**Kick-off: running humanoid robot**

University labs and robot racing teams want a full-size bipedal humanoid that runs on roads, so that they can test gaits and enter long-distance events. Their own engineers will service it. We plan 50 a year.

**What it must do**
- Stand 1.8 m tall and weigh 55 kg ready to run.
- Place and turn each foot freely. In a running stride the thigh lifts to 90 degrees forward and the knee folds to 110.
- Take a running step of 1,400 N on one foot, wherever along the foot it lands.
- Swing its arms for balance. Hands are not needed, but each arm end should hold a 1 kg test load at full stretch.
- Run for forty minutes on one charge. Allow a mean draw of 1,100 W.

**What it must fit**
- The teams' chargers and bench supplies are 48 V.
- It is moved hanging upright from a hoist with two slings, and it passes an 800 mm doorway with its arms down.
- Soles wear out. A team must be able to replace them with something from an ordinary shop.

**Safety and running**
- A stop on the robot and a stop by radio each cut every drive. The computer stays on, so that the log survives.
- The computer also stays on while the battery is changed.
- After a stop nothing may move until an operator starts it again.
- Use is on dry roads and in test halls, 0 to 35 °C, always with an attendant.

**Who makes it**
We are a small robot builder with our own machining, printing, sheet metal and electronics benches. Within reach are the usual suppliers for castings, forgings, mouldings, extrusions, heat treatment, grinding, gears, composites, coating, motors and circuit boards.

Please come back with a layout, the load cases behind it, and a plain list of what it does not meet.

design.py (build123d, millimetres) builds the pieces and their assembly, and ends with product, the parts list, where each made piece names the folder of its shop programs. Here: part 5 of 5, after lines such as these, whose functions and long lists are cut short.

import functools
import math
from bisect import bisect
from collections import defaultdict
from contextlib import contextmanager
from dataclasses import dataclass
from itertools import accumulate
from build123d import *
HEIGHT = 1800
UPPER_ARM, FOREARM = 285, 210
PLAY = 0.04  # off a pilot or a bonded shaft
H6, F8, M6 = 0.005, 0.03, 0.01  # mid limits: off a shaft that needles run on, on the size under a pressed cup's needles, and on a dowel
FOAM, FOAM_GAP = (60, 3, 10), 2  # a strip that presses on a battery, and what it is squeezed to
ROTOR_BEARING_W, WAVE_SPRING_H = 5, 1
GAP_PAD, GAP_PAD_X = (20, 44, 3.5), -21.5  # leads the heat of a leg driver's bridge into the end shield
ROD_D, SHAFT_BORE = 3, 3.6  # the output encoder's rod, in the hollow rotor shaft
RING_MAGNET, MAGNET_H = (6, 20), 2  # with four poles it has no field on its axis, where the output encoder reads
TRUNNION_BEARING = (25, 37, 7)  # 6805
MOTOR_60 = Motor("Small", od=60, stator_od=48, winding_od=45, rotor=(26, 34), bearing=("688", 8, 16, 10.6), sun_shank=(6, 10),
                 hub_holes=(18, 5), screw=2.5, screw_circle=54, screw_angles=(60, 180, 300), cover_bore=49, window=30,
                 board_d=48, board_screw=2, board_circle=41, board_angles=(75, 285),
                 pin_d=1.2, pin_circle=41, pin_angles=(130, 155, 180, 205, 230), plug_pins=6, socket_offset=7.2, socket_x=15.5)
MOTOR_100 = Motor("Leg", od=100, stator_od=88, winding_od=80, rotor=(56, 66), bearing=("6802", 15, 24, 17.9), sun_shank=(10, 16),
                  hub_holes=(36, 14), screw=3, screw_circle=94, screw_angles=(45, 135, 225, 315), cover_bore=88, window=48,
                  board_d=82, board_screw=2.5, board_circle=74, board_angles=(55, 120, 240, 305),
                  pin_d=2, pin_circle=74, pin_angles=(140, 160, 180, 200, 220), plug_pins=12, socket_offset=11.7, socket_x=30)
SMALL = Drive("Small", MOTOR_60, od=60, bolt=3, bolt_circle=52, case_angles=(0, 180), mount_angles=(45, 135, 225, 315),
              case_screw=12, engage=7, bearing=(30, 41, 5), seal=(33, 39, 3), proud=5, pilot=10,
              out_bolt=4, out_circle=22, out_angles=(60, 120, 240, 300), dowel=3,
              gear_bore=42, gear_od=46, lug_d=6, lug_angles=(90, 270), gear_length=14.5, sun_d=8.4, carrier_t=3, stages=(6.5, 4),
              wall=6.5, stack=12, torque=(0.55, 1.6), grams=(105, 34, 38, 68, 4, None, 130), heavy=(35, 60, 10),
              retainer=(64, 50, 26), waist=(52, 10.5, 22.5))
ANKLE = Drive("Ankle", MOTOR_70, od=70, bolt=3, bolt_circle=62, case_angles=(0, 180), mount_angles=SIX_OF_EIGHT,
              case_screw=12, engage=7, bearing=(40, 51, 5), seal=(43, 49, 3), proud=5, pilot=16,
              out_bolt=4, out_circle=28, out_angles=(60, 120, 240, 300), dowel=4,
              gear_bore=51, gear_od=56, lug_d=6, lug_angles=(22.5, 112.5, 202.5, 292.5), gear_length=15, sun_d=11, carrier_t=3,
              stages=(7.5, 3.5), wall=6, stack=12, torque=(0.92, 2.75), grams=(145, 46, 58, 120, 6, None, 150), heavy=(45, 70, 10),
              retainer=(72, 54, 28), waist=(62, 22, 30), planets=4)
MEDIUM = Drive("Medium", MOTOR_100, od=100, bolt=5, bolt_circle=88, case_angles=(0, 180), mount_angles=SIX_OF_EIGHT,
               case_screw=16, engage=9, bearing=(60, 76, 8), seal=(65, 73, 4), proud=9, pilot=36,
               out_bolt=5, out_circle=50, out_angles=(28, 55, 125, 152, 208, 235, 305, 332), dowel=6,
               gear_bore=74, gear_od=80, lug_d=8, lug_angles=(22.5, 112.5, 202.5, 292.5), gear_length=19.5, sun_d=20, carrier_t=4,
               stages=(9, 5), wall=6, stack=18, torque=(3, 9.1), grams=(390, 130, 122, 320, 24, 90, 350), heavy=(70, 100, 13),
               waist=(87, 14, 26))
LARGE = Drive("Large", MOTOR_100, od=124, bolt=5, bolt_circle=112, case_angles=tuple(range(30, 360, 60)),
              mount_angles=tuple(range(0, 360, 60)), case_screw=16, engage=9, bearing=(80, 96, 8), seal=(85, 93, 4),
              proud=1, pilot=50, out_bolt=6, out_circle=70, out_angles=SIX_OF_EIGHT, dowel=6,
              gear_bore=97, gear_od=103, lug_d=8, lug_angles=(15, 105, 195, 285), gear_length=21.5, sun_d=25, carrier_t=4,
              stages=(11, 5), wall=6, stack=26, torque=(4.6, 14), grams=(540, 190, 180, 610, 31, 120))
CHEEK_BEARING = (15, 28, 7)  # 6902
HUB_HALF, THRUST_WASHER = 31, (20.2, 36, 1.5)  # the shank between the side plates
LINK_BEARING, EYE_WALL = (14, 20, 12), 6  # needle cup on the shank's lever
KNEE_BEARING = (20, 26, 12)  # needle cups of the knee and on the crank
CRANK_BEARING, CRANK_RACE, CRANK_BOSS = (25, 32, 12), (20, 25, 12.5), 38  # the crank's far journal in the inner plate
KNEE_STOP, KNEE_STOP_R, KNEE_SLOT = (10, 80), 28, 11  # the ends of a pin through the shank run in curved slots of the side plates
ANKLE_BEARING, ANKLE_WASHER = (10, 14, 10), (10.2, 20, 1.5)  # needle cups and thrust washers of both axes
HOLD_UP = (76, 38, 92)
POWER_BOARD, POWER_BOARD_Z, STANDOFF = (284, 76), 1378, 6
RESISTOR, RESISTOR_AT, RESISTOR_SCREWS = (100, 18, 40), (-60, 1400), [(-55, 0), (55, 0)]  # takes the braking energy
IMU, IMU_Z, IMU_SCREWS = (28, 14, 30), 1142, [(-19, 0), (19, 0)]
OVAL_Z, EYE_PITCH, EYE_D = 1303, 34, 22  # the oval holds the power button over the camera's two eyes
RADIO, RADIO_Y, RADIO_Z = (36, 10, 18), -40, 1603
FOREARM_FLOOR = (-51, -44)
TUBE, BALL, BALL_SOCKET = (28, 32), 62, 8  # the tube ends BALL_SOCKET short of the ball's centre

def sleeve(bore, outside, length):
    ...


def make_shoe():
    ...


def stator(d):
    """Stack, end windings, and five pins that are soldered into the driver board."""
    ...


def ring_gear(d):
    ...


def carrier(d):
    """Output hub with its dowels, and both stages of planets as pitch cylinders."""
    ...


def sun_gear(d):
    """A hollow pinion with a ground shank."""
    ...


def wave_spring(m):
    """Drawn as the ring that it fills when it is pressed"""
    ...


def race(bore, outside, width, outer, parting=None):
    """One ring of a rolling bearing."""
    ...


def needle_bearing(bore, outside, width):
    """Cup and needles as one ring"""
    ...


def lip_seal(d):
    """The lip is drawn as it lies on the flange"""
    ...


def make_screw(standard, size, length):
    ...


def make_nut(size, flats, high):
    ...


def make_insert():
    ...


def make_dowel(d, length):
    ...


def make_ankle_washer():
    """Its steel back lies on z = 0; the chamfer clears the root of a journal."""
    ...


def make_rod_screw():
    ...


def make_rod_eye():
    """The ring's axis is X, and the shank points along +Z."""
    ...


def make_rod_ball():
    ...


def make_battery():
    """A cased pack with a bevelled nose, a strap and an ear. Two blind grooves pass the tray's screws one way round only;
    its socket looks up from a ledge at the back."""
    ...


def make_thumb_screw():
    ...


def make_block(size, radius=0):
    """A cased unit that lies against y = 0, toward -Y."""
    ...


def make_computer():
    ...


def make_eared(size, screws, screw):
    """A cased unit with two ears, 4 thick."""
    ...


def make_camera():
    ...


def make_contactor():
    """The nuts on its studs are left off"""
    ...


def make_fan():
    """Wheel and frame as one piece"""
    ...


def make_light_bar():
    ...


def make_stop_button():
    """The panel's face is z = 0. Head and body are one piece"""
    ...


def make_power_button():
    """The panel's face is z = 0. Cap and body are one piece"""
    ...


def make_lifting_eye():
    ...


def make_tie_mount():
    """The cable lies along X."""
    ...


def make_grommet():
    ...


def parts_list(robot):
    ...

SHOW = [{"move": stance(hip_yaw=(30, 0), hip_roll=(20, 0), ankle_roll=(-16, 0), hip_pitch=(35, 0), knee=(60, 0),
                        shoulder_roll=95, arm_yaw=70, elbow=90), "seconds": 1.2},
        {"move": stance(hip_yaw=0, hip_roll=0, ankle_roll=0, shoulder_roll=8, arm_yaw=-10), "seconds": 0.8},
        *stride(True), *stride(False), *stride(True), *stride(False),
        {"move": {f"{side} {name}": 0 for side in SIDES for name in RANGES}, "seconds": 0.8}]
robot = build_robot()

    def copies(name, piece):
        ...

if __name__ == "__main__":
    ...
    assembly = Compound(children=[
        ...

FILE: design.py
        *copies("Ankle needle bearing", needle_bearing(*ANKLE_BEARING)),  # Ankle needle bearing
        *copies("Ankle ring gear", ring_gear(ANKLE)),  # Ankle ring gear
        *copies("Ankle rotor", sleeve(*ANKLE.motor.rotor, ANKLE.stack)),  # Ankle rotor
        *copies("Ankle stator", stator(ANKLE)),  # Ankle stator
        *copies("Ankle sun gear", sun_gear(ANKLE)),  # Ankle sun gear
        *copies("Ankle thrust washer", make_ankle_washer()),  # Ankle thrust washer
        *copies("Bearing 6802 inner ring", race(*MOTOR_100.bearing[1:3], ROTOR_BEARING_W, False, MOTOR_100.bearing[3])),  # Bearing 6802 inner ring

        *copies("Bearing 6802 outer ring", race(*MOTOR_100.bearing[1:3], ROTOR_BEARING_W, True, MOTOR_100.bearing[3])),  # Bearing 6802 outer ring
        *copies("Bearing 6805 inner ring", race(*TRUNNION_BEARING, False, 28.8)),  # Bearing 6805 inner ring
        *copies("Bearing 6805 outer ring", race(*TRUNNION_BEARING, True, 28.8)),  # Bearing 6805 outer ring
        *copies("Bearing 688 inner ring", race(*MOTOR_60.bearing[1:3], ROTOR_BEARING_W, False, MOTOR_60.bearing[3])),  # Bearing 688 inner ring
        *copies("Bearing 688 outer ring", race(*MOTOR_60.bearing[1:3], ROTOR_BEARING_W, True, MOTOR_60.bearing[3])),  # Bearing 688 outer ring
        *copies("Bearing 6902 inner ring", race(*CHEEK_BEARING, False, 19.2)),  # Bearing 6902 inner ring
        *copies("Bearing 6902 outer ring", race(*CHEEK_BEARING, True, 19.2)),  # Bearing 6902 outer ring
        *copies("Board spacer", sleeve(3.2, 6, STANDOFF)),  # Board spacer
        *copies("Brake resistor", make_eared(RESISTOR, RESISTOR_SCREWS, 3)),  # Brake resistor
        *copies("Computer", make_computer()),  # Computer
        *copies("Contactor", make_contactor()),  # Contactor
        *copies("Crank inner ring", sleeve(*CRANK_RACE)),  # Crank inner ring
        *copies("Crank needle bearing", needle_bearing(*CRANK_BEARING)),  # Crank needle bearing
        *copies("Depth camera", make_camera()),  # Depth camera
        *copies("Fan", make_fan()),  # Fan
        *copies("Foam strip", make_block(FOAM)),  # Foam strip
        *copies("Forearm tube", sleeve(*TUBE, FOREARM - BALL_SOCKET + FOREARM_FLOOR[0])),  # Forearm tube
        *copies("Gap pad", Box(*GAP_PAD)),  # Gap pad
        *copies("Grommet", make_grommet()),  # Grommet
        *copies("Hold-up battery", make_block(HOLD_UP, 3)),  # Hold-up battery
        *copies("Inertial unit", make_eared(IMU, IMU_SCREWS, 3)),  # Inertial unit
        *copies("Jam nut", make_nut(6, 10, 3)),  # Jam nut
        *copies("Knee lever pin", make_dowel(LINK_BEARING[0] - H6, 28)),  # Knee lever pin
        *copies("Knee needle bearing", needle_bearing(*KNEE_BEARING)),  # Knee needle bearing
        *copies("Knee stop pin", make_dowel(KNEE_STOP[0] + M6, KNEE_STOP[1])),  # Knee stop pin
        *copies("Large carrier", carrier(LARGE)),  # Large carrier
        *copies("Large lip seal", lip_seal(LARGE)),  # Large lip seal
        *copies("Large output bearing inner ring", race(*LARGE.bearing, False)),  # Large output bearing inner ring
        *copies("Large output bearing outer ring", race(*LARGE.bearing, True)),  # Large output bearing outer ring
        *copies("Large ring gear", ring_gear(LARGE)),  # Large ring gear
        *copies("Large rotor", sleeve(*LARGE.motor.rotor, LARGE.stack)),  # Large rotor
        *copies("Large stator", stator(LARGE)),  # Large stator
        *copies("Large sun gear", sun_gear(LARGE)),  # Large sun gear
        *copies("Leg wave spring", wave_spring(MOTOR_100)),  # Leg wave spring
        *copies("Lifting eye", make_lifting_eye()),  # Lifting eye
        *copies("Link needle bearing", needle_bearing(*LINK_BEARING)),  # Link needle bearing
        *copies("Main battery", make_battery()),  # Main battery
        *copies("Medium carrier", carrier(MEDIUM)),  # Medium carrier
        *copies("Medium heavy bearing inner ring", race(*MEDIUM.heavy, False)),  # Medium heavy bearing inner ring
        *copies("Medium heavy bearing outer ring", race(*MEDIUM.heavy, True)),  # Medium heavy bearing outer ring
        *copies("Medium lip seal", lip_seal(MEDIUM)),  # Medium lip seal
        *copies("Medium output bearing inner ring", race(*MEDIUM.bearing, False)),  # Medium output bearing inner ring
        *copies("Medium output bearing outer ring", race(*MEDIUM.bearing, True)),  # Medium output bearing outer ring
        *copies("Medium ring gear", ring_gear(MEDIUM)),  # Medium ring gear
        *copies("Medium rotor", sleeve(*MEDIUM.motor.rotor, MEDIUM.stack)),  # Medium rotor
        *copies("Medium stator", stator(MEDIUM)),  # Medium stator
        *copies("Medium sun gear", sun_gear(MEDIUM)),  # Medium sun gear
        *copies("Output encoder magnet", sleeve(0, ROD_D, MAGNET_H)),  # Output encoder magnet
        *copies("Power button", make_power_button()),  # Power button
        *copies("Power button nut", sleeve(EYE_D, 27, 3)),  # Power button nut
        *copies("Ranging radio", make_block(RADIO, 2)),  # Ranging radio
        *copies("Rod end ball", make_rod_ball()),  # Rod end ball
        *copies("Rod end eye", make_rod_eye()),  # Rod end eye
        *copies("Rod end screw", make_rod_screw()),  # Rod end screw
        *copies("Rotor encoder magnet", sleeve(RING_MAGNET[0] + PLAY, RING_MAGNET[1], MAGNET_H)),  # Rotor encoder magnet
        *copies("Running shoe", make_shoe()),  # Running shoe
        *copies("Small carrier", carrier(SMALL)),  # Small carrier
        *copies("Small heavy bearing inner ring", race(*SMALL.heavy, False)),  # Small heavy bearing inner ring
        *copies("Small heavy bearing outer ring", race(*SMALL.heavy, True)),  # Small heavy bearing outer ring
        *copies("Small ring gear", ring_gear(SMALL)),  # Small ring gear
        *copies("Small rotor", sleeve(*SMALL.motor.rotor, SMALL.stack)),  # Small rotor
        *copies("Small stator", stator(SMALL)),  # Small stator
        *copies("Small sun gear", sun_gear(SMALL)),  # Small sun gear
        *copies("Small wave spring", wave_spring(MOTOR_60)),  # Small wave spring
        *copies("Status light", make_light_bar()),  # Status light
        *copies("Stop button", make_stop_button()),  # Stop button
        *copies("Stop button nut", sleeve(16, 20, 4)),  # Stop button nut
        *copies("Threaded insert", make_insert()),  # Threaded insert
        *copies("Thrust washer", sleeve(*THRUST_WASHER)),  # Thrust washer
        *copies("Thumb screw", make_thumb_screw()),  # Thumb screw
        *copies("Tie mount", make_tie_mount()),  # Tie mount
        *copies("Countersunk screw M3x10", make_screw("ISO10642", 3, 10)),  # Countersunk screw M3x10
        *copies("Countersunk screw M4x12", make_screw("ISO10642", 4, 12)),  # Countersunk screw M4x12
        *copies("Countersunk screw M4x20", make_screw("ISO10642", 4, 20)),  # Countersunk screw M4x20
        *copies("Countersunk screw M4x25", make_screw("ISO10642", 4, 25)),  # Countersunk screw M4x25
        *copies("Countersunk screw M5x12", make_screw("ISO10642", 5, 12)),  # Countersunk screw M5x12
        *copies("Countersunk screw M5x16", make_screw("ISO10642", 5, 16)),  # Countersunk screw M5x16
        *copies("Countersunk screw M6x25", make_screw("ISO10642", 6, 25)),  # Countersunk screw M6x25
        *copies("Set screw M4x6", make_screw("ISO4026", 4, 6)),  # Set screw M4x6
        *copies("Set screw M4x16", make_screw("ISO4026", 4, 16)),  # Set screw M4x16
        *copies("Set screw M6x8", make_screw("ISO4026", 6, 8)),  # Set screw M6x8
        *copies("Cap screw M2x6", make_screw("ISO4762", 2, 6)),  # Cap screw M2x6
        *copies("Cap screw M2.5x6", make_screw("ISO4762", 2.5, 6)),  # Cap screw M2.5x6
        *copies("Cap screw M2.5x25", make_screw("ISO4762", 2.5, 25)),  # Cap screw M2.5x25
        *copies("Cap screw M3x10", make_screw("ISO4762", 3, 10)),  # Cap screw M3x10
        *copies("Cap screw M3x25", make_screw("ISO4762", 3, 25)),  # Cap screw M3x25
        *copies("Cap screw M4x8", make_screw("ISO4762", 4, 8)),  # Cap screw M4x8
        *copies("Cap screw M4x10", make_screw("ISO4762", 4, 10)),  # Cap screw M4x10
        *copies("Cap screw M4x12", make_screw("ISO4762", 4, 12)),  # Cap screw M4x12
        *copies("Cap screw M4x20", make_screw("ISO4762", 4, 20)),  # Cap screw M4x20
        *copies("Cap screw M4x25", make_screw("ISO4762", 4, 25)),  # Cap screw M4x25
        *copies("Cap screw M4x35", make_screw("ISO4762", 4, 35)),  # Cap screw M4x35
        *copies("Cap screw M4x40", make_screw("ISO4762", 4, 40)),  # Cap screw M4x40
        *copies("Cap screw M5x10", make_screw("ISO4762", 5, 10)),  # Cap screw M5x10
        *copies("Cap screw M5x12", make_screw("ISO4762", 5, 12)),  # Cap screw M5x12
        *copies("Cap screw M5x16", make_screw("ISO4762", 5, 16)),  # Cap screw M5x16
        *copies("Cap screw M5x20", make_screw("ISO4762", 5, 20)),  # Cap screw M5x20
        *copies("Cap screw M5x30", make_screw("ISO4762", 5, 30)),  # Cap screw M5x30
        *copies("Cap screw M5x35", make_screw("ISO4762", 5, 35)),  # Cap screw M5x35
        *copies("Cap screw M6x25", make_screw("ISO4762", 6, 25)),  # Cap screw M6x25
        *copies("Cap screw M6x70", make_screw("ISO4762", 6, 70)),  # Cap screw M6x70
        *copies("Button screw M3x6", make_screw("ISO7380", 3, 6)),  # Button screw M3x6
        *copies("Button screw M3x8", make_screw("ISO7380", 3, 8)),  # Button screw M3x8
        *copies("Button screw M3x12", make_screw("ISO7380", 3, 12)),  # Button screw M3x12
        *copies("Button screw M3x25", make_screw("ISO7380", 3, 25)),  # Button screw M3x25
        *copies("Button screw M4x6", make_screw("ISO7380", 4, 6)),  # Button screw M4x6
        *copies("Button screw M4x8", make_screw("ISO7380", 4, 8)),  # Button screw M4x8
        *copies("Button screw M4x10", make_screw("ISO7380", 4, 10)),  # Button screw M4x10
        *copies("Button screw M4x16", make_screw("ISO7380", 4, 16)),  # Button screw M4x16
        *copies("Button screw M4x25", make_screw("ISO7380", 4, 25)),  # Button screw M4x25
        *copies("Button screw M5x12", make_screw("ISO7380", 5, 12)),  # Button screw M5x12
        *copies("Button screw M5x35", make_screw("ISO7380", 5, 35)),  # Button screw M5x35
        *copies("Tapping screw 2.9x13", make_screw("TAPPING", 2.9, 13)),  # Tapping screw 2.9x13
        *copies("Tapping screw 2.9x19", make_screw("TAPPING", 2.9, 19)),  # Tapping screw 2.9x19
    ])

    product = {
        "name": "Running humanoid robot",
        "yearly": 50,
        "pieces": parts_list(robot),
        "bodies": robot.bodies,
        "joins": robot.joins,
        "joints": robot.joints,
        "stops": robot.stops,
        "loops": robot.loops,
        "couples": robot.couples,
        "drives": robot.drives,
        "tools": robot.tools,
        "balances": True,
        "order": robot.order,
        "harnesses": robot.harnesses,
        "show": SHOW,
        "spec": {"grams": 55000, "size": [None, None, HEIGHT], "volts": 48, "watts": 1100, "run_hours": 0.67,
                 "loads": [{"on": "Foot plate-1", "newtons": 1400, "way": [0, 0, 1]}]},
    }
